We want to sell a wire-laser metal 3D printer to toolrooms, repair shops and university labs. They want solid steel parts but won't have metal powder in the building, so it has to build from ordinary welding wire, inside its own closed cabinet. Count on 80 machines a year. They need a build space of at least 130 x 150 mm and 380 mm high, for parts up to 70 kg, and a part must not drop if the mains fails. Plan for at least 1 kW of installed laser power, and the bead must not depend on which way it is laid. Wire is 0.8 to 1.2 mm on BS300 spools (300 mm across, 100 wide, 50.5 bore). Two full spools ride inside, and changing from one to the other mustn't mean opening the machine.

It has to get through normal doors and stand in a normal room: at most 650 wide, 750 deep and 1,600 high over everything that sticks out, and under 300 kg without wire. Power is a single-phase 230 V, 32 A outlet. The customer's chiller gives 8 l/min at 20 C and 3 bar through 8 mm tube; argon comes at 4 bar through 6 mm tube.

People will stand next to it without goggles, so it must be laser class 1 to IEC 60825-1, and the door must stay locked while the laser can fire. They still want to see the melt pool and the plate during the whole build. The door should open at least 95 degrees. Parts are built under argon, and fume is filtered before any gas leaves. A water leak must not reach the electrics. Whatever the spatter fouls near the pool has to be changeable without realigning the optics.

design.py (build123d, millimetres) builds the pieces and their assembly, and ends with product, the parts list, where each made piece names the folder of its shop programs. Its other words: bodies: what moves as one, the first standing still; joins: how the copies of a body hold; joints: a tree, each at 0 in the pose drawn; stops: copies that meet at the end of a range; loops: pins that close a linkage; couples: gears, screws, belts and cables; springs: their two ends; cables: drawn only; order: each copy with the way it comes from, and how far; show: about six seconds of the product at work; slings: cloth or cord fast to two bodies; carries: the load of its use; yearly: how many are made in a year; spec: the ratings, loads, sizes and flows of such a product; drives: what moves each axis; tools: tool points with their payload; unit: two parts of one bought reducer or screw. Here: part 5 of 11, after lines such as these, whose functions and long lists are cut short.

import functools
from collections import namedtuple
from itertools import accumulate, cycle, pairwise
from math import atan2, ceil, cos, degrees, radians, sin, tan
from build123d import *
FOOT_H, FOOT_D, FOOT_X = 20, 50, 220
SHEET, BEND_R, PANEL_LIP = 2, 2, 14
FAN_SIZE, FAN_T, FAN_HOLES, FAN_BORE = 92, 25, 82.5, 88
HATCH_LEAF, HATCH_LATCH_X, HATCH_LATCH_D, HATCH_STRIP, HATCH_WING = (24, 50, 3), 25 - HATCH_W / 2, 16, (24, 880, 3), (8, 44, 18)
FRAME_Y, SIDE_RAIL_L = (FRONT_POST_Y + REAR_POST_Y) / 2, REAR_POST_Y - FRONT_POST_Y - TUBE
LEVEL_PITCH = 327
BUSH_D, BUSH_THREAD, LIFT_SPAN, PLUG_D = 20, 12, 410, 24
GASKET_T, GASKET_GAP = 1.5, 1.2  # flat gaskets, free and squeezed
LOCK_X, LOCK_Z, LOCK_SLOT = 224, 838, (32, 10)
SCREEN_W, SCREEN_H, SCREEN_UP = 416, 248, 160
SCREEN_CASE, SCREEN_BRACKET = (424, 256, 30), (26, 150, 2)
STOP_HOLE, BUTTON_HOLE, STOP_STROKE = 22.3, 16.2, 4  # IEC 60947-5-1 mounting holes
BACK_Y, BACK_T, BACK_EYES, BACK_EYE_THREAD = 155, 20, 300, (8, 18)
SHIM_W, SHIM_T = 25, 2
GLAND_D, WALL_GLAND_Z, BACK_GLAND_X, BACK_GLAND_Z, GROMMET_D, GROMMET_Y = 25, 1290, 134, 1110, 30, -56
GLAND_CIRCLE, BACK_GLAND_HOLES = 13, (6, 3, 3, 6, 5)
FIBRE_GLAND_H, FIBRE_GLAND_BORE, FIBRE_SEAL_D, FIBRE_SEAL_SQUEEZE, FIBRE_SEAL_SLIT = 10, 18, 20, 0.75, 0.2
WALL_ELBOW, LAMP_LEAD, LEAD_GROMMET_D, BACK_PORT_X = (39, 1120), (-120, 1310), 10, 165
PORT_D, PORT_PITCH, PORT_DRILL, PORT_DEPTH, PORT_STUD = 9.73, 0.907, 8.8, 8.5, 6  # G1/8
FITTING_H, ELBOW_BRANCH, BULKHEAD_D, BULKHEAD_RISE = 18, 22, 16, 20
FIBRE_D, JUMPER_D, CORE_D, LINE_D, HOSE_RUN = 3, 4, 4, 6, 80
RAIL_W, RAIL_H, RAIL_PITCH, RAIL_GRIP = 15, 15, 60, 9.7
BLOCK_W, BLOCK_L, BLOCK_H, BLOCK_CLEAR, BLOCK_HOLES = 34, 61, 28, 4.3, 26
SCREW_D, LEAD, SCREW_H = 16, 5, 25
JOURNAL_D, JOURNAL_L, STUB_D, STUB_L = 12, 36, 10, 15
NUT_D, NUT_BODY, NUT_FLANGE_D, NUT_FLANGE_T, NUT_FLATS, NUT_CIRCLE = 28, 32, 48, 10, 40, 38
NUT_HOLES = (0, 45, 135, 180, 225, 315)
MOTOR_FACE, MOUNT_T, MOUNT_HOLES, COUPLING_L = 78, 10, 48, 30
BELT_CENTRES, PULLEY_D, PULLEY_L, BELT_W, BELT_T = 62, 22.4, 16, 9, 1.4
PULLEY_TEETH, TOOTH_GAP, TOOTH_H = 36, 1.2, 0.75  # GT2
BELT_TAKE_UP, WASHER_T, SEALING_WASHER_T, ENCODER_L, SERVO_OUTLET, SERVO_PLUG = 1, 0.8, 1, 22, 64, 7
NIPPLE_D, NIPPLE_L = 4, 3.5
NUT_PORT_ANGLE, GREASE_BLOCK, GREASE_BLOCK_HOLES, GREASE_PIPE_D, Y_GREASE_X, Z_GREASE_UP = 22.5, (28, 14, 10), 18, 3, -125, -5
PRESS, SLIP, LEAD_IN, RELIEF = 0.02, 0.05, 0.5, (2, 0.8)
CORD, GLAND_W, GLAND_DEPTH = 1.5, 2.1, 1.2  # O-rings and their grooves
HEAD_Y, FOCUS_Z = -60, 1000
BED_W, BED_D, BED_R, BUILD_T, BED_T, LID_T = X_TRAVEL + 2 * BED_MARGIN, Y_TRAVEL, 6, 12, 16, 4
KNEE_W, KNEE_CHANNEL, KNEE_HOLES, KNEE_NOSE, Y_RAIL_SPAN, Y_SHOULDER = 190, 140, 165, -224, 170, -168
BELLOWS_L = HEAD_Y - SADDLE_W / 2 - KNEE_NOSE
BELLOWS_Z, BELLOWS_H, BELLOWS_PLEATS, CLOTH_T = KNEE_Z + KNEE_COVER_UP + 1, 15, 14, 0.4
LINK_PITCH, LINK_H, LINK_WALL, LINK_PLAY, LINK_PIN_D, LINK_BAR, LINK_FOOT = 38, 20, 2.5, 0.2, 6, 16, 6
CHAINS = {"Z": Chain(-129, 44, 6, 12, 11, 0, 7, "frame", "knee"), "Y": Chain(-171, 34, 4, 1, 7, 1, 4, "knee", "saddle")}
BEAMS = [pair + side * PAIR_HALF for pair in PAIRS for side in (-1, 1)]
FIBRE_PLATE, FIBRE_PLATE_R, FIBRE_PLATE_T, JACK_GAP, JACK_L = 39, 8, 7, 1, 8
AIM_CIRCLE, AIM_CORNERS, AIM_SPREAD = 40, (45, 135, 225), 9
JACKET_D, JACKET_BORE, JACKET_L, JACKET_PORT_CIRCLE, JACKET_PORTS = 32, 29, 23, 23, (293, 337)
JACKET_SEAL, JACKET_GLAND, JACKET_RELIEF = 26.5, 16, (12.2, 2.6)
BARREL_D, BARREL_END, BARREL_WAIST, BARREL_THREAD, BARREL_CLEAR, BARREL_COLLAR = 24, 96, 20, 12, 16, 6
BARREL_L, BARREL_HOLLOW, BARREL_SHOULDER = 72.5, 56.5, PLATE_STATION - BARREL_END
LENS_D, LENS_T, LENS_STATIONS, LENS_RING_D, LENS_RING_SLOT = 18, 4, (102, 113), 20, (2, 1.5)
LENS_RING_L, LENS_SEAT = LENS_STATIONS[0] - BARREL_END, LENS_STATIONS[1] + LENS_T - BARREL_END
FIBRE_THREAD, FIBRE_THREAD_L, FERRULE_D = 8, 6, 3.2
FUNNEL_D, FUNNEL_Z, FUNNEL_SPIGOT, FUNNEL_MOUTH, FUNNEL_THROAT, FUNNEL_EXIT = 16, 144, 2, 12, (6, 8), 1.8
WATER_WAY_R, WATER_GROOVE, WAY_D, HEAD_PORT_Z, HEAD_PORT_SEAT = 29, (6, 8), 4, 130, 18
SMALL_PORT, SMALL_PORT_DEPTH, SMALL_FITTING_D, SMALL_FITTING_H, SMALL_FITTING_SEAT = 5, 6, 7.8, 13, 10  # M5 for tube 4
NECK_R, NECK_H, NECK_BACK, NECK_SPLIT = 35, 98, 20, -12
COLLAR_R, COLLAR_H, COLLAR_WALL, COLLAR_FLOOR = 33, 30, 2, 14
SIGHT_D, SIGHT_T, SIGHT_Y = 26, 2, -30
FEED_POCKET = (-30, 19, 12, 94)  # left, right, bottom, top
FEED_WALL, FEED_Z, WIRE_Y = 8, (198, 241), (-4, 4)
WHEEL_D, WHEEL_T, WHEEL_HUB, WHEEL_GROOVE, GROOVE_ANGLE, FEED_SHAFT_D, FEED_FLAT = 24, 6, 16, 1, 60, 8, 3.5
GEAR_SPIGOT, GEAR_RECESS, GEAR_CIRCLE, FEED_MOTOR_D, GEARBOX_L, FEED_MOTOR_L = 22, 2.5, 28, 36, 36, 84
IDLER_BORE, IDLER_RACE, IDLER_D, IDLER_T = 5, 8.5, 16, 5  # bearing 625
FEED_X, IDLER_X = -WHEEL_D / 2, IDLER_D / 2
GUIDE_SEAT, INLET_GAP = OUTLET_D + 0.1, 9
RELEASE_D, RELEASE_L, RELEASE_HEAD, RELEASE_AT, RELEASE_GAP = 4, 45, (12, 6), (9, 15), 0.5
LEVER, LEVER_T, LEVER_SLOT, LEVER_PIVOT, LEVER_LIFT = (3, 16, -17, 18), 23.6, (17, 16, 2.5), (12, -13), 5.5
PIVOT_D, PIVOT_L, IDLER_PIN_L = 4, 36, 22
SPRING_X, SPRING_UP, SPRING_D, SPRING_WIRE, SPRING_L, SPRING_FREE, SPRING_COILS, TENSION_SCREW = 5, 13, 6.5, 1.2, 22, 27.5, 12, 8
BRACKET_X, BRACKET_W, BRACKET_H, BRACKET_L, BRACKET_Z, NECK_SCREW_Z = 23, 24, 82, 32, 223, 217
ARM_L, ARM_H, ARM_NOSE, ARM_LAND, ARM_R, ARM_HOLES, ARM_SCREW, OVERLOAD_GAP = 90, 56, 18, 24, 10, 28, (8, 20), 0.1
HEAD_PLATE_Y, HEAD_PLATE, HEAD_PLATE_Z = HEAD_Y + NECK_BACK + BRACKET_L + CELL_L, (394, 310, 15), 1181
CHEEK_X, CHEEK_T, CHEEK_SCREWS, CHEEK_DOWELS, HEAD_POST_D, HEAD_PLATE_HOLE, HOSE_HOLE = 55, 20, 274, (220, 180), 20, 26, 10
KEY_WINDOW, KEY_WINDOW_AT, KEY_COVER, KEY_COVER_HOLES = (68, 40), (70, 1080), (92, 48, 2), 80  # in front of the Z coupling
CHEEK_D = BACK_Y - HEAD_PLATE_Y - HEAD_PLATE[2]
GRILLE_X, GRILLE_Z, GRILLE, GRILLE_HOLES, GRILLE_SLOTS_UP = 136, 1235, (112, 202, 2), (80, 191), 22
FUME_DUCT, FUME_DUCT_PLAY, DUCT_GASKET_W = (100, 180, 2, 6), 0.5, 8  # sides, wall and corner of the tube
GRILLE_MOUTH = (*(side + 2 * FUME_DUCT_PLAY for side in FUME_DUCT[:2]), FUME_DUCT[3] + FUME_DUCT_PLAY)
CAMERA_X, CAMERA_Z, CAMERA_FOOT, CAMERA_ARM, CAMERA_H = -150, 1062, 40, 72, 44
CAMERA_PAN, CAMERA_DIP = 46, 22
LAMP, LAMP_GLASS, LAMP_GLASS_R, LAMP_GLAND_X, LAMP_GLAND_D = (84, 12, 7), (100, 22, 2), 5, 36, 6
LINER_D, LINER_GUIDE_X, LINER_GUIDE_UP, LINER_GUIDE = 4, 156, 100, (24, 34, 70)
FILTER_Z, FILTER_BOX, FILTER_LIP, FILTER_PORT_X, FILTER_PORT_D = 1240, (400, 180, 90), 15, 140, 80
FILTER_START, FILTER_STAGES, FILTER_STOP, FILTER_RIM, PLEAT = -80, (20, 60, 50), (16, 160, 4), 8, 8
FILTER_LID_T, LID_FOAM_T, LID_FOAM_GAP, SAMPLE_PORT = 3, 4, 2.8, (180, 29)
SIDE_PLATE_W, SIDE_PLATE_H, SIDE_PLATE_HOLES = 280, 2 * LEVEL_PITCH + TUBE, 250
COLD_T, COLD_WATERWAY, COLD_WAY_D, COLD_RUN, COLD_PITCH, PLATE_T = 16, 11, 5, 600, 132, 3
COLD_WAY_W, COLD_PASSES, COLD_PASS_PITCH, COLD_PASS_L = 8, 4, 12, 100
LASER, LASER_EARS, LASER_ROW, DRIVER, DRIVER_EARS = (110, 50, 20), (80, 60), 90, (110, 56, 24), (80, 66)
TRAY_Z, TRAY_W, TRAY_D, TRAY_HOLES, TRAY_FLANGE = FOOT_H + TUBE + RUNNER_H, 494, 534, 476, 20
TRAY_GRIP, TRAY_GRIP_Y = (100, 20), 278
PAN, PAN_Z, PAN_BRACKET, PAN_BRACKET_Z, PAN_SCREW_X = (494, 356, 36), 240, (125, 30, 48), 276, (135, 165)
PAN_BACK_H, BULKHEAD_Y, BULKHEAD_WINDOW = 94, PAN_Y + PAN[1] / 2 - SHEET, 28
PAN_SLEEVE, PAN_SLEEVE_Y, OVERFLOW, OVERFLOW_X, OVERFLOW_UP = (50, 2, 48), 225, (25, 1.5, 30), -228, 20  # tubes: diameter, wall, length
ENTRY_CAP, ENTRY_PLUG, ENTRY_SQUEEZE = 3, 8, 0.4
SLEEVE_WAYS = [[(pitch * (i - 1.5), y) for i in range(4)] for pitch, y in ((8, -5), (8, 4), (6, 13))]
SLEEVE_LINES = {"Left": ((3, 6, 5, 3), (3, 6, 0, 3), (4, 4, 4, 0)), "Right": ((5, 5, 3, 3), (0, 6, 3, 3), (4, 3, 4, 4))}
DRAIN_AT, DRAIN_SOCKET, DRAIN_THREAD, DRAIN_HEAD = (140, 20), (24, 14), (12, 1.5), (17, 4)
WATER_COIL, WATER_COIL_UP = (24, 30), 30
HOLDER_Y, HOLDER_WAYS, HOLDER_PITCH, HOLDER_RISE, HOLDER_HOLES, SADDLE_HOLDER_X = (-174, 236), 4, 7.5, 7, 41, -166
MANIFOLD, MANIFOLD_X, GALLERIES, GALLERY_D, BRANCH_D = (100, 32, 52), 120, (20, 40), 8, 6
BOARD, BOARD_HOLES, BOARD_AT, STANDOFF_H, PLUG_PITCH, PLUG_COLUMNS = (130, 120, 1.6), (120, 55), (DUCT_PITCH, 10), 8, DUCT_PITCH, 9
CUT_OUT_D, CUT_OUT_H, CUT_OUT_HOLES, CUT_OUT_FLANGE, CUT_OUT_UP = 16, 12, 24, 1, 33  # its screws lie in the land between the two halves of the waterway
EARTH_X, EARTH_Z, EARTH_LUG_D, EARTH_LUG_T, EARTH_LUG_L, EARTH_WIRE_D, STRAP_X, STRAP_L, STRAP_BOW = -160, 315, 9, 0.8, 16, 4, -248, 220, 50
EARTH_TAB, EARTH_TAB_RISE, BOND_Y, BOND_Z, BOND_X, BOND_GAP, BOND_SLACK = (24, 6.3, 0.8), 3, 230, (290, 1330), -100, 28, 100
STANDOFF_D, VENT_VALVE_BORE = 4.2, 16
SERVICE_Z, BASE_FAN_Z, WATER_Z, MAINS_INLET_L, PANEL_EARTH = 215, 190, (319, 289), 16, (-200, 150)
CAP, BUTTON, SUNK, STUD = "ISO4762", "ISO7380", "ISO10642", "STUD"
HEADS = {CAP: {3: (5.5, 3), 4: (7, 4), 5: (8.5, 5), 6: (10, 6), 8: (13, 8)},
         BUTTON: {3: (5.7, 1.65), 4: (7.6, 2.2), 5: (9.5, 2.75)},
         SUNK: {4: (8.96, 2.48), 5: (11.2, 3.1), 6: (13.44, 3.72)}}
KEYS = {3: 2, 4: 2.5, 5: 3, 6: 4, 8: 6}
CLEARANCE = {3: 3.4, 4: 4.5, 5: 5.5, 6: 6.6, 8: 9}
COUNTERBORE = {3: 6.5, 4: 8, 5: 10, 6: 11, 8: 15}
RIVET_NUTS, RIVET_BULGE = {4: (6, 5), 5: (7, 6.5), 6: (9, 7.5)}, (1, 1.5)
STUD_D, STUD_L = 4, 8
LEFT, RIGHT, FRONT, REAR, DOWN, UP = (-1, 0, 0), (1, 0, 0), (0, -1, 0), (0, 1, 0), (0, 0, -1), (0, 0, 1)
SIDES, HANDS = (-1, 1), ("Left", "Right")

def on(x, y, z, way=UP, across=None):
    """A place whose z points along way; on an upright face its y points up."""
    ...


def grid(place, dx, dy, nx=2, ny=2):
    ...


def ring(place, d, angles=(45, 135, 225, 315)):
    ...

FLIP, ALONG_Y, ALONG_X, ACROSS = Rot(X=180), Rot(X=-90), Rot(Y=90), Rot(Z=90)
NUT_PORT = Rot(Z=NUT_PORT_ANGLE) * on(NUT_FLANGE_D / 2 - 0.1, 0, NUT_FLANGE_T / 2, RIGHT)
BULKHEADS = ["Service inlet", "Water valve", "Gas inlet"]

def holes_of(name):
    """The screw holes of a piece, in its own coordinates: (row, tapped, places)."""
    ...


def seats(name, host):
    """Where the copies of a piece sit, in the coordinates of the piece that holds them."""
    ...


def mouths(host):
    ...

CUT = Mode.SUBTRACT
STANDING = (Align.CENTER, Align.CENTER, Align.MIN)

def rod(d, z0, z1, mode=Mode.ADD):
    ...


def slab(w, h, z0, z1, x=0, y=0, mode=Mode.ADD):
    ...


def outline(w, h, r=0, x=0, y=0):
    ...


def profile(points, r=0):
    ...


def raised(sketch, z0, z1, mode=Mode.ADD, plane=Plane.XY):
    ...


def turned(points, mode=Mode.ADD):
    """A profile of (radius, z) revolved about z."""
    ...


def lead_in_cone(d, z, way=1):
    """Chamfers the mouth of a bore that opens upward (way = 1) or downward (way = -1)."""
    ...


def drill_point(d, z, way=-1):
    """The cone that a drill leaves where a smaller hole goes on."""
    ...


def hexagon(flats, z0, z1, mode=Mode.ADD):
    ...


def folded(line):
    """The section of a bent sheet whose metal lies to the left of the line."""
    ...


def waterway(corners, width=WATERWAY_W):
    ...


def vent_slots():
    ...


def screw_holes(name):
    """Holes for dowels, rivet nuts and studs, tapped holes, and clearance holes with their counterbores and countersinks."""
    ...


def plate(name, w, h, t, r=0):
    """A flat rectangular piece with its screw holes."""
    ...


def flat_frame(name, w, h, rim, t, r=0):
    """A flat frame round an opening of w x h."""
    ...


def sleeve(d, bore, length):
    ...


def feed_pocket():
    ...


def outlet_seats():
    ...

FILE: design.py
def make_neck():
    """Houses the two feeders, one above the other. For threading, a thumb screw pushes each lever open and leaves its spring as set."""
    with BuildPart() as piece:
        with BuildSketch():
            Circle(NECK_R)
            Rectangle(2 * NECK_R, NECK_BACK, align=(Align.CENTER, Align.MIN))
            with Locations((0, NECK_SPLIT)):
                Rectangle(2 * NECK_R, NECK_BACK - NECK_SPLIT, align=(Align.CENTER, Align.MIN), mode=Mode.INTERSECT)
        extrude(amount=NECK_H)
        extrude(feed_pocket(), NECK_R, mode=CUT)
        with Locations(*seats("Feed motor case", "Neck")):
            rod(GEAR_SPIGOT, 0, GEAR_RECESS, CUT)
            rod(FEED_SHAFT_D + 2, 0, FEED_WALL, CUT)
        rod(FUNNEL_D, 0, FUNNEL_SPIGOT, CUT)
        with Locations(*outlet_seats()):
            rod(GUIDE_SEAT, -1, FEED_POCKET[2], CUT)
        with Locations(*((0, y) for y in WIRE_Y)):
            rod(GUIDE_SEAT, NECK_H / 2, NECK_H, CUT)
        with Locations(*seats("Lever pivot", "Neck")):
            rod(PIVOT_D - PRESS, 0, FEED_WALL, CUT)
        with Locations(*seats("Feed spring", "Neck")):
            rod(TENSION_SCREW, 0, NECK_R, CUT)
        with Locations(*seats("Release screw", "Neck")):
            rod(RELEASE_D, -RELEASE_L / 2, 0, CUT)
        screw_holes("Neck")
    return piece.part

def make_neck_cover():
    """The pivots of the two levers locate it."""
    with BuildPart() as piece:
        rod(2 * NECK_R, 0, NECK_H)
        split(bisect_by=Plane.XZ.offset(-NECK_SPLIT))
        with Locations(*seats("Sight glass", "Neck cover")):
            rod(SIGHT_D, 0, NECK_R, CUT)
            Hole(SIGHT_D / 2 - 2)
        with Locations(*seats("Lever pivot", "Neck cover")):
            rod(PIVOT_D + SLIP, 0, PIVOT_L + 1, CUT)
        screw_holes("Neck cover")
    return piece.part


def make_collar():
    """The two wire liners end in its fittings, over the inlet guides."""
    with BuildPart() as piece:
        rod(2 * COLLAR_R, 0, COLLAR_H)
        rod(2 * (COLLAR_R - COLLAR_WALL), COLLAR_FLOOR, COLLAR_H, CUT)
        with Locations(*seats("Liner fitting", "Collar")):
            rod(SMALL_PORT, -SMALL_PORT_DEPTH, 0, CUT)
            Hole(GUIDE_SEAT / 2)
        screw_holes("Collar")
    return piece.part


def make_feed_wheel():
    """Wire of 0.8 to 1.2 stands 0.2 to 0.8 proud of the vee, whose wedge doubles the grip to about 60 N. A set screw bears on the flat of the shaft."""
    r, half, rim = WHEEL_D / 2, WHEEL_T / 2, WHEEL_GROOVE * tan(radians(GROOVE_ANGLE / 2))
    with BuildPart() as piece:
        turned([(FEED_SHAFT_D / 2, -half), (r, -half), (r, -rim), (r - WHEEL_GROOVE, 0), (r, rim), (r, half), (WHEEL_HUB / 2, half),
                (WHEEL_HUB / 2, half + WHEEL_T), (FEED_SHAFT_D / 2, half + WHEEL_T)])
        fillet(piece.edges().filter_by(GeomType.CIRCLE).filter_by_position(Axis.Z, half - 0.1, half + 0.1).sort_by(SortBy.RADIUS)[0], 1)
        with Locations(on(0, 0, WHEEL_T, LEFT)):
            rod(3, 0, WHEEL_HUB, CUT)
    return piece.part


def lever_slot():
    return Plane.YZ * outline(*LEVER_SLOT)


def make_feed_lever():
    """Its spring presses the idler on the wire with about 150 N."""
    left, right, bottom, top = LEVER
    with BuildPart() as piece:
        extrude(outline(right - left, top - bottom, 1, (left + right) / 2, (bottom + top) / 2), LEVER_T / 2, both=True)
        extrude(lever_slot(), right, mode=CUT)
        with Locations(LEVER_PIVOT):
            Hole((PIVOT_D + SLIP) / 2)
        with Locations((IDLER_X, 0)):
            Hole((IDLER_BORE - PRESS) / 2)
        with Locations(Pos(0, SPRING_UP) * ALONG_X):
            rod(SPRING_D + 0.5, SPRING_X, right, CUT)
    return piece.part


def make_feed_spring():
    return sleeve(SPRING_D, SPRING_D - 2 * SPRING_WIRE, SPRING_L)


def make_lens_barrel():
    """Images the core of its fibre, 0.135 across, 2.4 times as large; the beam is narrowest at the tip of the wire, where the spot is within 0.7; water washes its waist."""
    collar, r, end = BARREL_SHOULDER - JACKET_L, (JACKET_BORE - SLIP) / 2, BARREL_THREAD / 2
    groove, root = collar + (BARREL_COLLAR - GLAND_W) / 2, JACKET_SEAL / 2
    with BuildPart() as piece:
        turned([(0, 0), (BARREL_D / 2, 0), (BARREL_D / 2, collar), (r, collar), (r, groove), (root, groove), (root, groove + GLAND_W), (r, groove + GLAND_W),
                (r, collar + BARREL_COLLAR), (BARREL_WAIST / 2, collar + BARREL_COLLAR), (BARREL_WAIST / 2, BARREL_SHOULDER), (end, BARREL_SHOULDER),
                (end, BARREL_L - LEAD_IN), (end - LEAD_IN, BARREL_L), (0, BARREL_L)])
        for d, depth in ((LENS_RING_D, LENS_RING_L + RELIEF[0]), (LENS_D, LENS_SEAT), (BARREL_CLEAR, BARREL_HOLLOW), (FERRULE_D + 0.1, BARREL_L)):
            rod(d, 0, depth, CUT)
        drill_point(BARREL_CLEAR, BARREL_HOLLOW, 1)
        rod(FIBRE_THREAD, BARREL_L - FIBRE_THREAD_L - 1.5, BARREL_L, CUT)
    return piece.part


def make_lens_spacer():
    return sleeve(LENS_D - SLIP, BARREL_CLEAR, LENS_STATIONS[1] - LENS_STATIONS[0] - LENS_T)


def make_lens_ring():
    with BuildPart() as piece:
        add(sleeve(LENS_RING_D, BARREL_CLEAR, LENS_RING_L))
        slab(LENS_RING_D + 1, LENS_RING_SLOT[0], 0, LENS_RING_SLOT[1], mode=CUT)
    return piece.part


def make_fibre_plate():
    """Its sleeve is the water jacket of a barrel. It stands on three aiming screws, and a cap screw beside each locks it."""
    with BuildPart() as piece:
        extrude(outline(FIBRE_PLATE, FIBRE_PLATE, FIBRE_PLATE_R), FIBRE_PLATE_T)
        rod(JACKET_D, -JACKET_L, 0)
        rod(JACKET_BORE, -JACKET_L, 0, CUT)
        lead_in_cone(JACKET_BORE, -JACKET_L, -1)
        rod(JACKET_GLAND, 0, GLAND_DEPTH, CUT)
        rod(JACKET_RELIEF[0], 0, JACKET_RELIEF[1], CUT)
        rod(BARREL_THREAD, 0, FIBRE_PLATE_T, CUT)
        with Locations(*seats("Jacket fitting", "Fibre plate")[:len(JACKET_PORTS)]):
            rod(SMALL_PORT, -FIBRE_PLATE_T, 0, CUT)
        with Locations(*seats("Aiming screw", "Fibre plate")[:len(AIM_CORNERS)]):
            rod(3, -JACK_L, 0, CUT)
        screw_holes("Fibre plate")
    return piece.part


def make_head_bracket():
    """Hangs the head on the free end of the load cell, which so feels the wire strike the work."""
    return plate("Head bracket", BRACKET_H, BRACKET_W, BRACKET_L, 2)


def arm_side():
    knee = (ARM_NOSE - ARM_L, ARM_NOSE)
    with BuildSketch() as side:
        add(profile([(0, 0), (-ARM_L, 0), (-ARM_L, ARM_NOSE), knee, (-ARM_LAND, ARM_H), (0, ARM_H)]))
        fillet(side.vertices().sort_by_distance(knee)[0], ARM_R)
    return side.sketch


def make_overload_arm():
    """Reaches over the load cell. If the work runs into the head, the bracket meets its screw, which is set by feeler gauge, at two thirds of the cell's rated load."""
    with BuildPart() as piece:
        extrude(Plane.YZ * arm_side(), BRACKET_W / 2, both=True)
        with Locations(*seats("Overload screw", "Overload arm")):
            Hole(ARM_SCREW[0] / 2)
        screw_holes("Overload arm")
    return piece.part


def hose_holes():
    return grid(Pos(0, FOCUS_Z + HEAD_PORT_Z - HEAD_PLATE_Z, HEAD_PLATE[2]), 2 * BACK_PORT_X, 0, 2, 1)


def make_head_plate():
    """The cables of the head pass through its two large round holes, the water through the small ones.
    With the head in place, a key reaches the Z coupling by the low window, and the Z motor comes out by the window of the right duct."""
    with BuildPart() as piece:
        with BuildSketch():
            Rectangle(*HEAD_PLATE[:2])
            with Locations((0, GRILLE_Z - HEAD_PLATE_Z)), GridLocations(2 * GRILLE_X, 0, 2, 1):
                RectangleRounded(*GRILLE_MOUTH, mode=CUT)
            with Locations((KEY_WINDOW_AT[0], KEY_WINDOW_AT[1] - HEAD_PLATE_Z)):
                RectangleRounded(*KEY_WINDOW, 8, mode=CUT)
            with Locations((0, BACK_GLAND_Z - HEAD_PLATE_Z)), GridLocations(2 * BACK_GLAND_X, 0, 2, 1):
                Circle(HEAD_PLATE_HOLE / 2, mode=CUT)
        extrude(amount=HEAD_PLATE[2])
        with Locations(*hose_holes()):
            Hole(HOSE_HOLE / 2)
        screw_holes("Head plate")
    return piece.part


def make_head_cheek():
    """Locates the head plate on the back plate."""
    return plate("Head cheek", CHEEK_T, HEAD_PLATE[1], CHEEK_D)


def make_head_post():
    """The two carry the other side of the head plate; the Z motor passes between them."""
    return sleeve(HEAD_POST_D, CLEARANCE[8], CHEEK_D)


def make_coupling_cover():
    return plate("Coupling cover", *KEY_COVER, 5)


def make_fume_duct():
    """Leads from a grille to a port of the filter box. It lies in a window of the head plate, and the grille presses it onto its gasket."""
    w, h, wall, r = FUME_DUCT
    with BuildPart() as piece:
        with BuildSketch():
            RectangleRounded(w, h, r)
            RectangleRounded(w - 2 * wall, h - 2 * wall, r - wall, mode=CUT)
        extrude(amount=BACK_Y - HEAD_PLATE_Y - LID_FOAM_GAP)
    return piece.part


def make_duct_gasket():
    """Closed-cell silicone foam, which the end of the duct squeezes by 30%."""
    w, h, wall, _ = FUME_DUCT
    return flat_frame("Duct gasket", w - wall - DUCT_GASKET_W, h - wall - DUCT_GASKET_W, DUCT_GASKET_W, LID_FOAM_T, 1)


def make_fume_grille():
    with BuildPart() as piece:
        with BuildSketch():
            RectangleRounded(*GRILLE[:2], 5)
            with Locations((0, GRILLE_SLOTS_UP)), GridLocations(24, 13, 3, 8):
                SlotOverall(25, 5, rotation=45, mode=CUT)
        extrude(amount=GRILLE[2])
        screw_holes("Fume grille")
    return piece.part


def make_camera_bracket():
    tip = (CAMERA_ARM * cos(radians(CAMERA_PAN)), -CAMERA_ARM * sin(radians(CAMERA_PAN)))
    with BuildPart() as piece:
        extrude(folded([tip, (0, 0), (-CAMERA_FOOT, 0)]), CAMERA_H / 2, both=True)
        screw_holes("Camera bracket")
    return piece.part


# ================================================================ bays and base
def make_filter_box():
    """Fume comes in by one port, crosses the three filters and is blown back by the other."""
    # Its corners and their reliefs are welded shut; the beads are left out
    w, h, d = FILTER_BOX[0] / 2, FILTER_BOX[1] / 2, FILTER_BOX[2]
    relief = SHEET + BEND_R + 1
    with BuildPart() as piece:
        extrude(Plane.YZ * folded([(-h - FILTER_LIP, d - SHEET), (-h, d - SHEET), (-h, 0), (h, 0), (h, d - SHEET), (h + FILTER_LIP, d - SHEET)]), w - relief, both=True)
        extrude(Plane.XZ * folded([(-w, d), (-w, 0), (w, 0), (w, d)]), h - relief, both=True)
        with GridLocations(2 * w - SHEET, 0, 2, 1):
            slab(SHEET, 2 * (h - SHEET) - 0.4, relief, d)
        with GridLocations(0, 2 * h - SHEET, 1, 2):
            slab(2 * (w - SHEET) - 0.4, SHEET, relief, d - relief)
        with GridLocations(2 * FILTER_PORT_X, 0, 2, 1):
            Hole(FILTER_PORT_D / 2)
        for name, i, bore in (("Lead grommet", 0, LEAD_GROMMET_D), ("Vent valve", 0, GLAND_D + 0.5), ("Wall elbow", 1, BUTTON_HOLE)):
            with Locations(seats(name, "Filter box")[i]):
                Hole(bore / 2, SHEET)
        screw_holes("Filter box")
    return piece.part


def make_filter_stop():
    return plate("Filter stop", *FILTER_STOP)


def make_filter_lid():
    return plate("Filter lid", FILTER_BOX[0], FILTER_BOX[1] + 2 * FILTER_LIP, FILTER_LID_T, 4)


def make_filter_lid_gasket():
    """Closed-cell silicone foam: it seals the rim of the box and the top of each filter, and gives more than the lid bows."""
    return plate("Filter lid gasket", FILTER_BOX[0], FILTER_BOX[1] + 2 * FILTER_LIP, LID_FOAM_T, 4)


def make_filter_seat_gasket():
    with BuildPart() as piece:
        extrude(outline(*(side - 2 * (SHEET + BEND_R) for side in FILTER_BOX[:2]), 4), GASKET_T)
        with GridLocations(2 * FILTER_PORT_X, 0, 2, 1):
            Hole(FILTER_PORT_D / 2)
        screw_holes("Filter seat gasket")
    return piece.part


def cold_way():
    """Straight under the drivers, and to and fro under each laser, between the rows of its screws."""
    middle = COLD_PITCH / 2
    ends = [middle + s * COLD_PASS_L / 2 for s in SIDES]
    passes = [LEVEL_PITCH / 2 + row * LASER_ROW + (i - (COLD_PASSES - 1) / 2) * COLD_PASS_PITCH for row in (-1, 0, 1) for i in range(COLD_PASSES)]
    start = passes[0] - 2 * COLD_PASS_PITCH
    half = [(middle, -COLD_RUN / 2), (middle, start), (ends[0], start), *((x, y) for i, y in enumerate(passes) for x in (ends[::-1] if i % 2 else ends))][:-1]
    return half + [(-x, y) for x, y in half[::-1]]


def make_cold_plate():
    """Water rises under one column of drivers and lasers and falls under the other."""
    with BuildPart() as piece:
        extrude(outline(SIDE_PLATE_W, SIDE_PLATE_H), COLD_T)
        extrude(waterway(cold_way(), COLD_WAY_W), COLD_WATERWAY, mode=CUT)
        with Locations(*mouths("Cold plate")):
            rod(PORT_D, -PORT_DEPTH, 0, CUT)
            rod(COLD_WAY_D, (COLD_RUN - SIDE_PLATE_H) / 2, 0, CUT)
        screw_holes("Cold plate")
    return piece.part


def make_cold_plate_lid():
    return plate("Cold plate lid", SIDE_PLATE_W, SIDE_PLATE_H, LID_T)


def make_gas_plate():
    return plate("Gas plate", SIDE_PLATE_W, SIDE_PLATE_H, PLATE_T, 4)


def manifold_ways():
    """Mouth, diameter and depth of each drilling: a gallery from its end port past the farthest of the others, and these down to it."""
    return [way for end, *taps in (mouths("Water manifold")[:3], mouths("Water manifold")[3:])
            for way in ((end, GALLERY_D, max(tap.position.X for tap in taps) - end.position.X + BRANCH_D), *((tap, BRANCH_D, MANIFOLD[1] / 2) for tap in taps))]


def make_water_manifold():
    """Shares the water between the lasers and the branch through head and bed, and gathers it again."""
    with BuildPart() as piece:
        extrude(outline(*MANIFOLD[:2]), MANIFOLD[2])
        for mouth, d, depth in manifold_ways():
            with Locations(mouth):
                rod(PORT_D, -PORT_DEPTH, 0, CUT)
                rod(d, -depth, 0, CUT)
                with Locations(Pos(Z=-depth) * FLIP):
                    Cone(d / 2, 0, 0.3 * d, align=STANDING, mode=CUT)
        screw_holes("Water manifold")
    return piece.part


def make_liner_guide():
    """Holds the mouth of a wire's liner over the middle of its spool."""
    w, foot, arm = LINER_GUIDE
    with BuildPart() as piece:
        extrude(Plane.YZ * folded([(-foot, 0), (0, 0), (0, arm)]), w / 2, both=True)
        with Locations(seats("Guide fitting", "Liner guide")[0]):
            Hole(SMALL_PORT / 2, SHEET)
        screw_holes("Liner guide")
    return piece.part


def make_drip_pan():
    """Parts the electrics from all water joints and from the spools above them. Its high rear wall carries the bulkhead fittings, so that these too drip into it."""
    # Its corners and their reliefs are welded shut; the beads are left out
    w, d, h = PAN[0] / 2, PAN[1] / 2, PAN[2]
    relief = SHEET + BEND_R + 1
    with BuildPart() as piece:
        extrude(Plane.YZ * folded([(-d, h), (-d, 0), (d, 0), (d, PAN_BACK_H)]), w - relief, both=True)
        extrude(Plane.XZ * folded([(-w, h), (-w, 0), (w, 0), (w, h)]), d - relief, both=True)
        with GridLocations(2 * w - SHEET, 0, 2, 1):
            slab(SHEET, 2 * (d - SHEET) - 0.4, relief, h)
        for s, top in zip(SIDES, (h, PAN_BACK_H)):
            slab(2 * (w - SHEET) - 0.4, SHEET, relief, top, y=s * (d - SHEET / 2))
        with Locations(*(seats(name, "Drip pan")[0] for name in BULKHEADS)):
            Hole(BUTTON_HOLE / 2, SHEET)
        for name, (tube, wall, _) in (("Pan sleeve", PAN_SLEEVE), ("Overflow pipe", OVERFLOW)):
            with Locations(*seats(name, "Drip pan")):
                Hole(tube / 2 - wall, SHEET)
    return piece.part


def make_pan_bracket():
    foot, leg, h = PAN_BRACKET
    with BuildPart() as piece:
        extrude(folded([(-foot, 0), (0, 0), (0, leg)]), h / 2, both=True)
        screw_holes("Pan bracket")
    return piece.part


def pipe(d, wall, length):
    return sleeve(d, d - 2 * wall, length)


def make_pan_sleeve():
    """Leads cables through the pan; it ends well above the rim, under a sealed cable entry."""
    return pipe(*PAN_SLEEVE)


def make_overflow_pipe():
    """Stands out of the rear panel, and takes a drain hose. With the pan full to its rim it passes 8 l/min, all that the chiller gives."""
    return pipe(*OVERFLOW)


def make_electrics_tray():
    """Wired on the bench, pushed in by its hand slot and screwed down for good: breakers, terminals and laser supply lie behind the left base panel,
    computer and stepper drives behind the right one, the servo drives behind the fascia. Cooling air comes in by the slots under the motion board."""
    w = TRAY_W / 2
    with BuildPart() as piece:
        extrude(Plane.XZ * folded([(-w, TRAY_FLANGE), (-w, 0), (w, 0), (w, TRAY_FLANGE)]), TRAY_D / 2, both=True)
        extrude(outline(*TRAY_GRIP, 8, y=TRAY_GRIP_Y - FRAME_Y), SHEET, mode=CUT)
        extrude(Pos(BOARD_AT[0], BOARD_AT[1] - FRAME_Y) * vent_slots(), SHEET, mode=CUT)
        with Locations(*seats("Board standoff", "Electrics tray")):
            Hole(STANDOFF_D / 2)
        screw_holes("Electrics tray")
    return piece.part


def make_motion_board():
    return plate("Motion board", *BOARD)


# ================================================================ bought parts
def make_screw(standard, d, length):
    head, h = HEADS[standard][d]
    shank = [(0, -length), (0.4 * d, -length), (d / 2, 0.1 * d - length)]
    with BuildPart() as piece:
        if standard == SUNK:
            turned([*shank, (d / 2, -h), (head / 2, 0), (0, 0)])
        else:
            crown = [(head / 2, 0.9 * h), (0.45 * head, h)] if standard == CAP else [(head / 2, 0.15 * h), (0.4 * head, 0.6 * h), (0.22 * head, h)]
            turned([*shank, (d / 2, 0), (head / 2, 0), *crown, (0, h)])
        top = 0 if standard == SUNK else h
        hexagon(KEYS[d], top - 0.55 * h, top, CUT)
    return piece.part


def make_set_screw(d, length):
    with BuildPart() as piece:
        turned([(0, -length), (0.38 * d, -length), (d / 2, 0.12 * d - length), (d / 2, 0), (0, 0)])
        hexagon(d / 2, -0.4 * length, 0, CUT)
    return piece.part


def make_dowel(d, length):
    with BuildPart() as piece:
        rod(d, 0, length)
        chamfer(piece.edges().filter_by(GeomType.CIRCLE), min(0.6, 0.12 * d))
    return piece.part


def make_thin_nut(d, flats, h):
    with BuildPart() as piece:
        hexagon(flats, 0, h)
        Hole(d / 2)
    return piece.part


def make_lock_nut():
    with BuildPart() as piece:
        hexagon(7, 0, 3.2)
        turned([(0, 3.2), (3.3, 3.2), (2.8, 5), (0, 5)])
        Hole(2)
    return piece.part


def rivet_nut_thread(d, wall):
    top = -wall - RIVET_BULGE[1]
    return top, top - RIVET_NUTS[d][1]


def make_rivet_nut(d, wall):
    """As set: its head lies in a countersink, and its thin shank has bulged behind the wall."""
    r, (top, end) = RIVET_NUTS[d][0] / 2, rivet_nut_thread(d, wall)
    with BuildPart() as piece:
        turned([(0, 0), (r + LEAD_IN, 0), (r, -LEAD_IN), (r, -wall), (r + RIVET_BULGE[0], -wall), (r + RIVET_BULGE[0], top), (r, top), (r, end), (0, end)])
        rod(CLEARANCE[d], top, 0, CUT)
        Hole(d / 2)
    return piece.part


def make_stud():
    with BuildPart() as piece:
        rod(STUD_D, 0, STUD_L)
        chamfer(piece.edges().sort_by(Axis.Z)[-1], 0.45)
    return piece.part


def make_foot():
    with BuildPart() as piece:
        turned([(0, -FOOT_H), (FOOT_D / 2, -FOOT_H), (FOOT_D / 2, -2), (FOOT_D / 2 - 2, 0), (BUSH_THREAD / 2, 0), (BUSH_THREAD / 2, 28), (0, 28)])
    return piece.part


def make_lifting_plug():
    with BuildPart() as piece:
        turned([(0, -16), (BUSH_THREAD / 2, -16), (BUSH_THREAD / 2, 0), (PLUG_D / 2, 0), (PLUG_D / 2 - 2, 2), (0, 2)])
        hexagon(6, -3, 2, CUT)
    return piece.part


def make_fan(name):
    with BuildPart() as piece:
        extrude(outline(FAN_SIZE, FAN_SIZE, 4), FAN_T)
        Hole(FAN_BORE / 2)
        rod(36, 2, FAN_T - 2)
        with Locations((0, 0, FAN_T / 2)), PolarLocations(30.5, 7):
            Box(28, 18, 1.5, rotation=(40, 0, 0))
        screw_holes(name)
    return piece.part


def make_hatch_hinge_half(name, s):
    """The leaf (s = -1) carries the pin and the outer knuckles, the flap (s = 1) the middle one."""
    w, h, t = HATCH_LEAF
    spans = [(-h / 2, -10.1), (10.1, h / 2)] if s < 0 else [(-10, 10)]
    with BuildPart() as piece:
        slab(w - t - 0.2, h, 0, t, x=s * (w + t + 0.2) / 2)
        for y0, y1 in spans:
            slab(2 * t, y1 - y0, 0, t, s * t, (y0 + y1) / 2)
        with Locations(Pos(Z=t) * ALONG_Y):
            for y0, y1 in spans:
                rod(2 * t, y0, y1)
            rod(3 if s < 0 else 3.05, -h / 2, h / 2, Mode.ADD if s < 0 else CUT)
        screw_holes(name)
    return piece.part


def make_hatch_latch():
    with BuildPart() as piece:
        turned([(4, -10), (HATCH_LATCH_D / 2, -10), (HATCH_LATCH_D / 2, 0), (11, 0), (10, 3), (6, 3), (6, 0), (4, 0)])
    return piece.part


def make_hatch_cam():
    """Its wing turns it, and is the pull of the hatch."""
    with BuildPart() as piece:
        turned([(0, -10.05), (3.97, -10.05), (3.97, 0), (5.9, 0), (5.9, 3), (0, 3)])
        rod(HATCH_WING[0] - 1, 3, 6)
        raised(outline(*HATCH_WING[:2], 3), 6, HATCH_WING[2])
        screw_holes("Hatch cam")
    return piece.part


def make_hatch_tongue():
    with BuildPart() as piece:
        slab(30, 12, 0, 2, x=9)
        slab(8, 12, SHEET + HATCH_STRIP[2] - 10.05, 2, x=20)
        screw_holes("Hatch tongue")
    return piece.part


def make_touchscreen():
    with BuildPart() as piece:
        slab(*SCREEN_CASE[:2], -SCREEN_CASE[2], 0)
        slab(SCREEN_W - 1, SCREEN_H - 1, 0, SHEET)
        slab(SCREEN_W - 26, SCREEN_H - 24, SHEET - 0.5, SHEET, mode=CUT)
        screw_holes("Touchscreen")
    return piece.part


def make_stop_switch():
    with BuildPart() as piece:
        turned([(0, -38), (11, -38), (11, 0), (15, 0), (15, 6), (13, 8), (5, 8), (5, 0), (7, 0), (7, -2 - STOP_STROKE), (0, -2 - STOP_STROKE)])
    return piece.part


def make_stop_button():
    with BuildPart() as piece:
        turned([(0, -2), (6.9, -2), (6.9, 0), (4.95, 0), (4.95, 13), (16, 13), (16, 26), (0, 26)])
        fillet(piece.edges().sort_by(Axis.Z)[-1], 6)
    return piece.part


def make_push_button():
    with BuildPart() as piece:
        turned([(0, -30), (8, -30), (8, 0), (9.5, 0), (8.5, 2), (6, 2), (6, 1), (5.5, 1), (5.5, 2), (0, 2)])
    return piece.part


def make_isolator():
    with BuildPart() as piece:
        rod(22, -38, 0)
        extrude(outline(48, 48, 4), 3)
        rod(36, 3, 6)
        raised(outline(10, 36, 3), 6, 16)
    return piece.part


def make_data_socket():
    with BuildPart() as piece:
        turned([(0, -30), (11, -30), (11, 0), (14, 0), (13, 3), (0, 3)])
        slab(12, 9, -12, 3, mode=CUT)
    return piece.part


def make_gland(*bores):
    """Its seal has a hole for each line."""
    with BuildPart() as piece:
        turned([(0, -10), (GLAND_D / 2, -10), (GLAND_D / 2, 6), (14.5, 6), (14.5, 18), (11, 24), (0, 24)])
        hexagon(29, 0, 5)
        for place, bore in zip(ring(Pos(), GLAND_CIRCLE, range(0, 360, 60)), bores):
            with Locations(place):
                Hole(bore / 2)
    return piece.part


def make_fibre_gland():
    """With its seal out, the connectors of the fibres pass through it one by one."""
    with BuildPart() as piece:
        rod(GLAND_D, -10, 0)
        hexagon(29, 0, 4)
        rod(28, 4, FIBRE_GLAND_H)
        rod(FIBRE_GLAND_BORE, -10, 0, CUT)
        rod(FIBRE_SEAL_D, 0, FIBRE_GLAND_H, CUT)
    return piece.part


def make_fibre_seal():
    """Each fibre is laid into its hole from the side, through a slit."""
    with BuildPart() as piece:
        rod(FIBRE_SEAL_D + 2 * FIBRE_SEAL_SQUEEZE, 0, FIBRE_GLAND_H)
        with PolarLocations(GLAND_CIRCLE / 2, len(BEAMS)):
            Hole(FIBRE_D / 2)
            slab(2 * FIBRE_D, FIBRE_SEAL_SLIT, 0, FIBRE_GLAND_H, FIBRE_D, mode=CUT)
    return piece.part


def make_shim():
    with BuildPart() as piece:
        with BuildSketch():
            RectangleRounded(SHIM_W, SHIM_W, 2)
            SlotCenterPoint((0, -SHIM_W / 2), (0, 0), CLEARANCE[8], mode=CUT)
        extrude(amount=SHIM_T)
    return piece.part


def make_lamp_gland():
    with BuildPart() as piece:
        turned([(0, -5), (LAMP_GLAND_D / 2, -5), (LAMP_GLAND_D / 2, 4), (4, 4), (4, 8), (3, 10), (0, 10)])
        hexagon(8, 0, 3)
        Hole(1.5)
    return piece.part


def make_grommet(d, bore, ways=1):
    r = d / 2
    with BuildPart() as piece:
        turned([(0, -SHEET - 2), (r, -SHEET - 2), (r + 0.8, -SHEET), (r, -SHEET), (r, 0), (r + 3, 0), (r + 3, 2), (0, 2)])
        with GridLocations(2 * bore, 0, ways, 1):
            Hole(bore / 2)
    return piece.part


def make_line_holder():
    with BuildPart() as piece:
        extrude(outline(HOLDER_HOLES + 10, 12, 3), 4)
        slab(HOLDER_WAYS * HOLDER_PITCH + 2, 12, 0, HOLDER_RISE + 4)
        with GridLocations(HOLDER_PITCH, 0, HOLDER_WAYS, 1):
            slab(5, 12, HOLDER_RISE, HOLDER_RISE + 4, mode=CUT)
            with Locations(on(0, 0, HOLDER_RISE, REAR)):
                Hole(3)
        screw_holes("Line holder")
    return piece.part


def make_earth_lug():
    with BuildPart() as piece:
        rod(EARTH_LUG_D, 0, EARTH_LUG_T)
        slab(EARTH_LUG_L, EARTH_WIRE_D, 0, EARTH_LUG_T, EARTH_LUG_L / 2)
        with Locations(on(0, 0, EARTH_WIRE_D / 2 + 1, RIGHT)):
            rod(EARTH_WIRE_D + 2 * EARTH_LUG_T, EARTH_LUG_L / 2, EARTH_LUG_L)
            rod(EARTH_WIRE_D, EARTH_LUG_L / 2, EARTH_LUG_L, CUT)
        screw_holes("Earth lug")
    return piece.part


def make_earth_tab():
    """Its foot is spot-welded on; the lead is pushed over its cranked blade."""
    (length, w, t), rise = EARTH_TAB, EARTH_TAB_RISE
    underside = [(0, 0), (length / 2, 0), (length / 2 + rise, rise - t / 2), (length, rise - t / 2)]
    with BuildPart() as piece:
        extrude(Plane.XZ * profile(underside + [(x, z + t) for x, z in underside[::-1]]), w / 2, both=True)
    return piece.part


def push_in_socket(tube, length):
    """A socket with its release ring; the tube goes in 15 deep."""
    r, neck = tube / 2 + 2.4, tube / 2 + 1
    turned([(0, 0), (r, 0), (r, length - 3), (neck, length - 3), (neck, length - 1.5), (r, length - 1.5), (r, length), (0, length)])
    rod(tube, length - 15, length, CUT)


def make_push_in_fitting(tube):
    with BuildPart() as piece:
        rod(PORT_D, -PORT_STUD, 0)
        hexagon(13, 0, 6)
        push_in_socket(tube, FITTING_H)
        Hole(tube / 2 - 1)
    return piece.part


def swivel(tube, rise):
    """The stem of an elbow with its branch, and the way through both."""
    with BuildPart(mode=Mode.PRIVATE) as branch:
        push_in_socket(tube, ELBOW_BRANCH)
    rod(tube + 4, 0, rise)
    raised(outline(tube + 5, tube + 5, 2), rise - (tube + 5) / 2, rise + (tube + 5) / 2)
    with Locations(Pos(Z=rise) * ALONG_X):
        add(branch.part)
        rod(tube - 2, 0, ELBOW_BRANCH, CUT)
    rod(tube - 1.5, -FITTING_H, rise + tube / 2, CUT)


def make_elbow(tube, rise):
    with BuildPart() as piece:
        rod(PORT_D, -PORT_STUD, 0)
        hexagon(13, 0, 6)
        swivel(tube, rise)
    return piece.part


def make_bulkhead_elbow(tube):
    """Its straight socket goes through the sheet."""
    with BuildPart() as piece:
        rod(BULKHEAD_D, 0, FITTING_H - 3)
        push_in_socket(tube, FITTING_H)
        mirror(about=Plane.XY, mode=Mode.REPLACE)
        hexagon(19, 0, 5)
        swivel(tube, BULKHEAD_RISE)
    return piece.part


def make_water_valve():
    """An angle valve that is itself the bulkhead fitting of the feed, so that no joint in the machine lies ahead of it. Its coil is held on the plunger tube by a nut."""
    side, length = WATER_COIL
    with BuildPart() as piece:
        add(make_bulkhead_elbow(8))
        rod(9, BULKHEAD_RISE + 6, WATER_COIL_UP + length + 7)
        raised(outline(side, side, 3), WATER_COIL_UP, WATER_COIL_UP + length)
        hexagon(14, WATER_COIL_UP + length, WATER_COIL_UP + length + 5)
    return piece.part


def make_cable_entry(hand):
    """A rubber cap on a sleeve of the drip pan. Each line pierces a membrane, which grips it and sheds what runs down it; the other membranes stay shut."""
    d, wall, _ = PAN_SLEEVE
    s, plug = SIDES[HANDS.index(hand)], d / 2 - wall + ENTRY_SQUEEZE
    with BuildPart() as piece:
        turned([(0, -ENTRY_PLUG), (plug - 1, -ENTRY_PLUG), (plug, 2 - ENTRY_PLUG), (plug, 0), (d / 2 + 2, 0), (d / 2, ENTRY_CAP), (0, ENTRY_CAP)])
        for ways, lines in zip(SLEEVE_WAYS, SLEEVE_LINES[hand]):
            for (x, y), bore in zip(ways, lines):
                if bore:
                    with Locations((s * x, y)):
                        Hole(bore / 2)
    return piece.part


def make_drain_plug():
    with BuildPart() as piece:
        rod(DRAIN_THREAD[0], -DRAIN_THREAD[0], 0)
        rod(DRAIN_HEAD[0], 0, DRAIN_HEAD[1])
        hexagon(KEYS[8], -3, DRAIN_HEAD[1], CUT)
    return piece.part


def make_mains_inlet():
    """Three shrouded pins for the cord's coupler."""
    with BuildPart() as piece:
        turned([(0, -MAINS_INLET_L), (GLAND_D / 2, -MAINS_INLET_L), (GLAND_D / 2, 0), (17, 0), (17, 3), (13, 3), (13, 16), (10.5, 16), (10.5, 0), (0, 0)])
        with PolarLocations(5, 3, 90):
            rod(3.5, 0, 12)
    return piece.part


def make_thermal_cut_out():
    with BuildPart() as piece:
        extrude(outline(CUT_OUT_HOLES + 8, 8, 3), CUT_OUT_FLANGE)
        rod(CUT_OUT_D, 0, CUT_OUT_H)
        screw_holes("Thermal cut-out")
    return piece.part


def make_guard_lock():
    with BuildPart() as piece:
        extrude(outline(40, 130, 4, y=-43), 40)
        slab(LOCK_SLOT[0], 5, 0, 28, mode=CUT)
        screw_holes("Guard lock")
    return piece.part


def make_lock_tongue():
    with BuildPart() as piece:
        slab(18, 36, 0, 3)
        slab(18, 3, 3, 44)
        slab(10, 3, 32, 39, mode=CUT)
        screw_holes("Lock tongue")
    return piece.part


def rail_section(play=0.0):
    w, waist = RAIL_W / 2 + play, 0.325 * RAIL_W + play
    half = [(w, 0), (w, 5), (waist, 7.5), (waist, 9.5), (w, 12), (w, RAIL_H - 1), (w - 1, RAIL_H + play)]
    return Plane.YZ * profile(half + [(-y, z) for y, z in half[::-1]])


def make_guide_rail(name, length):
    with BuildPart() as piece:
        extrude(rail_section(), length / 2, both=True)
        with Locations(*holes_of(name)[0][2]):
            rod(4.5, 0, RAIL_H, CUT)
            rod(7.5, RAIL_GRIP, RAIL_H, CUT)
    return piece.part


def grease_nipple():
    """Of the funnel type, DIN 3405."""
    rod(NIPPLE_D, -1, NIPPLE_L)
    rod(NIPPLE_D / 2, NIPPLE_L - 1, NIPPLE_L, CUT)


def make_guide_block(name):
    with BuildPart() as piece:
        slab(BLOCK_L - 21, BLOCK_W, BLOCK_CLEAR, BLOCK_H)
        slab(BLOCK_L, BLOCK_W - 1, BLOCK_CLEAR, BLOCK_H - 4)
        extrude(rail_section(0.03), BLOCK_L / 2, both=True, mode=CUT)
        with Locations(on(BLOCK_L / 2, 0, RAIL_H + 5, RIGHT)):
            grease_nipple()
        screw_holes(name)
    return piece.part


def make_ball_screw(length):
    with BuildPart() as piece:
        rod(STUB_D, -JOURNAL_L - STUB_L, length + 14)
        rod(JOURNAL_D, -JOURNAL_L, 0)
        rod(SCREW_D, 0, length)
    return piece.part

def make_ball_nut():
    """The port in its flange takes a nipple on X, and a grease pipe on Y and Z."""
    with BuildPart() as piece:
        with BuildSketch():
            Circle(NUT_FLANGE_D / 2)
            Rectangle(NUT_FLANGE_D, NUT_FLATS, mode=Mode.INTERSECT)
        extrude(amount=NUT_FLANGE_T)
        with Locations(*ring(Pos(), NUT_CIRCLE, NUT_HOLES)):
            Hole(CLEARANCE[5] / 2)
        rod(NUT_D - SLIP, -NUT_BODY, 0)
        with Locations(NUT_PORT * Pos(Z=-NIPPLE_L)):
            rod(NIPPLE_D + 2, 0, NIPPLE_L + 1, CUT)
            grease_nipple()
        Hole(SCREW_D / 2 + 0.02)
    return piece.part


def make_grease_block():
    """Its nipple faces the door; the pipe to the nut leaves behind."""
    with BuildPart() as piece:
        add(plate("Grease block", *GREASE_BLOCK, 1))
        with Locations(on(0, -GREASE_BLOCK[1] / 2, GREASE_BLOCK[2] / 2, FRONT)):
            grease_nipple()
    return piece.part


def make_y_bellows():
    """Pleated cloth with a cuff at each end, which roofs the screw and the rails of Y."""
    pitch, ply = (BELLOWS_L - CLOTH_T) / BELLOWS_PLEATS, 2 * CLOTH_T
    folds = [(CLOTH_T / 2 + i * pitch, 0 if i % 2 else BELLOWS_H - ply) for i in range(BELLOWS_PLEATS + 1)]
    with BuildPart() as piece:
        extrude(Plane.YZ * profile(folds + [(y, z + ply) for y, z in folds[::-1]]), KNEE_W / 2, both=True)
        with GridLocations(0, BELLOWS_L - CLOTH_T, 1, 2):
            slab(KNEE_W, CLOTH_T, 0, BELLOWS_H, y=BELLOWS_L / 2)
    return piece.part


def make_coupling(d, motor_bore):
    with BuildPart() as piece:
        turned([(STUB_D / 2, 0), (d / 2, 0), (d / 2, 11), (d / 2 - 3, 11), (d / 2 - 3, 19), (d / 2, 19), (d / 2, COUPLING_L),
                (motor_bore / 2, COUPLING_L), (motor_bore / 2, COUPLING_L / 2), (STUB_D / 2, COUPLING_L / 2)])
        for z0, z1 in ((0, 11), (19, COUPLING_L)):
            slab(d / 2, 1, z0, z1, x=d / 4, mode=CUT)
            with Locations(on(d / 2 - 4.5, 3, (z0 + z1) / 2, REAR)):
                rod(COUNTERBORE[3], 0, d, CUT)
                rod(HEADS[CAP][3][0], 0, HEADS[CAP][3][1])
                hexagon(KEYS[3], 1, d, CUT)
    return piece.part


def make_pulley(bore):
    r = PULLEY_D / 2
    with BuildPart() as piece:
        turned([(bore / 2, 0), (r + 2, 0), (r + 2, 1), (r, 1), (r, BELT_W + 2), (r + 2, BELT_W + 2), (r + 2, PULLEY_L), (bore / 2, PULLEY_L)])
        with BuildSketch(Plane.XY.offset(1)), PolarLocations(r, PULLEY_TEETH):
            SlotOverall(2 * TOOTH_H, TOOTH_GAP)
        extrude(amount=BELT_W + 1, mode=CUT)
        slab(PULLEY_D, 1, BELT_W + 3, PULLEY_L, x=r, mode=CUT)
    return piece.part


def make_y_belt():
    with BuildPart() as piece:
        with BuildSketch():
            SlotCenterToCenter(BELT_CENTRES, PULLEY_D + 2 * BELT_T, rotation=90)
            SlotCenterToCenter(BELT_CENTRES, PULLEY_D, rotation=90, mode=CUT)
        extrude(amount=BELT_W)
    return piece.part


def make_servo_case(name, servo):
    with BuildPart() as piece:
        raised(outline(servo.size, servo.size, 2), -servo.length, 0)
        with Locations(*ring(Pos(), servo.circle + 6)):
            slab(2 * servo.screw + 7, 30, -servo.length, -servo.flange, mode=CUT)
        raised(outline(servo.size, servo.size) - outline(servo.size - 2, servo.size - 2), -servo.length, ENCODER_L - servo.length, CUT)
        with Locations(on(servo.size / 2, 0, -SERVO_OUTLET, RIGHT)):
            slab(16, 16, -1, 2)
            hexagon(10, 2, SERVO_PLUG)
        rod(servo.spigot - SLIP, 0, servo.spigot_h)
        rod(servo.shaft + 0.05, -20, servo.spigot_h, CUT)
        screw_holes(name)
    return piece.part


def make_servo_shaft(servo):
    with BuildPart() as piece:
        rod(servo.shaft, -20, servo.shaft_l)
    return piece.part


def make_feed_motor_case():
    """The motor is round and no wider than its gearbox, so that the optic behind it can be drawn out. It gives 0.1 N m x 19 x 0.8 = 1.5 N m."""
    with BuildPart() as piece:
        rod(FEED_MOTOR_D, -GEARBOX_L, 0)
        rod(FEED_MOTOR_D - 1, -FEED_MOTOR_L, -GEARBOX_L)
        rod(GEAR_SPIGOT - SLIP, 0, 2)
        rod(FEED_SHAFT_D + 0.05, -15, 2, CUT)
        screw_holes("Feed motor case")
    return piece.part


def make_feed_motor_shaft():
    with BuildPart() as piece:
        rod(FEED_SHAFT_D - 0.02, -15, 28)
        slab(2, FEED_SHAFT_D, 10, 28, x=-FEED_FLAT - 1, mode=CUT)
    return piece.part


def make_chain_link(a, play=LINK_PLAY, foot=False):
    """The eyes in its outer cheeks snap over the pins on the inner cheeks of the link before. An end link has a foot, with a comb for cable ties, and no top bar."""
    width = CHAINS[a].width
    clear = width - 4 * LINK_WALL
    with BuildSketch(Plane.YZ) as cheek:
        SlotCenterPoint((LINK_PITCH / 2, 0), (0, 0), LINK_H)
    with BuildPart() as piece:
        extrude(cheek.sketch, width / 2, both=True)
        Box(width - 2 * LINK_WALL + play, LINK_H + 1, LINK_H, mode=CUT)
        with Locations((0, LINK_PITCH)), GridLocations(width - LINK_WALL, 0, 2, 1):
            Box(LINK_WALL, LINK_H + 1, LINK_H, mode=CUT)
        with Locations(ALONG_X):
            Hole((LINK_PIN_D + LINK_PLAY) / 2)
        with Locations(Pos(Y=LINK_PITCH) * ALONG_X):
            rod(LINK_PIN_D, -width / 2, width / 2)
        Box(clear, 4 * LINK_PITCH, LINK_H, mode=CUT)
        slab(width, LINK_BAR, -LINK_H / 2 - foot * LINK_FOOT, LINK_WALL - LINK_H / 2, y=LINK_PITCH / 2)
        if foot:
            with GridLocations(clear / 4, 0, 4, 1):
                slab(LINK_WALL, 2 * LINK_BAR, -LINK_H / 2, LINK_WALL - LINK_H / 2, y=LINK_PITCH / 2)
        else:
            slab(width, LINK_BAR, LINK_H / 2 - LINK_WALL, LINK_H / 2, y=LINK_PITCH / 2)
    return piece.part


def make_chain_run(name, a, links=1):
    """Links that never roll, with a foot under the first and the last."""
    # They are drawn as one piece
    shapes = [make_chain_link(a, LINK_PLAY * (i == 0), i in (0, links - 1)) for i in range(links)]
    with BuildPart() as piece:
        add([Pos(Y=i * LINK_PITCH) * shape for i, shape in enumerate(shapes)])
        screw_holes(name)
    return piece.part


def make_lens():
    """Plano-convex, with a flat land at the rim."""
    r = LENS_D / 2 - 0.02
    with BuildPart() as piece:
        with BuildSketch(Plane.XZ):
            with BuildLine():
                Polyline((0, LENS_T + 1), (0, 0), (r, 0), (r, LENS_T), (BARREL_CLEAR / 2, LENS_T))
                TangentArc((0, LENS_T + 1), (BARREL_CLEAR / 2, LENS_T), tangent=(1, 0))
            make_face()
        revolve(axis=Axis.Z)
    return piece.part


def make_glass_disc(d, t):
    """Undersize by the film of its glue."""
    with BuildPart() as piece:
        rod(d - 0.1, 0, t)
    return piece.part


def make_o_ring(bore, cord=CORD):
    with BuildPart() as piece:
        Torus((bore + cord) / 2, cord / 2)
    return piece.part
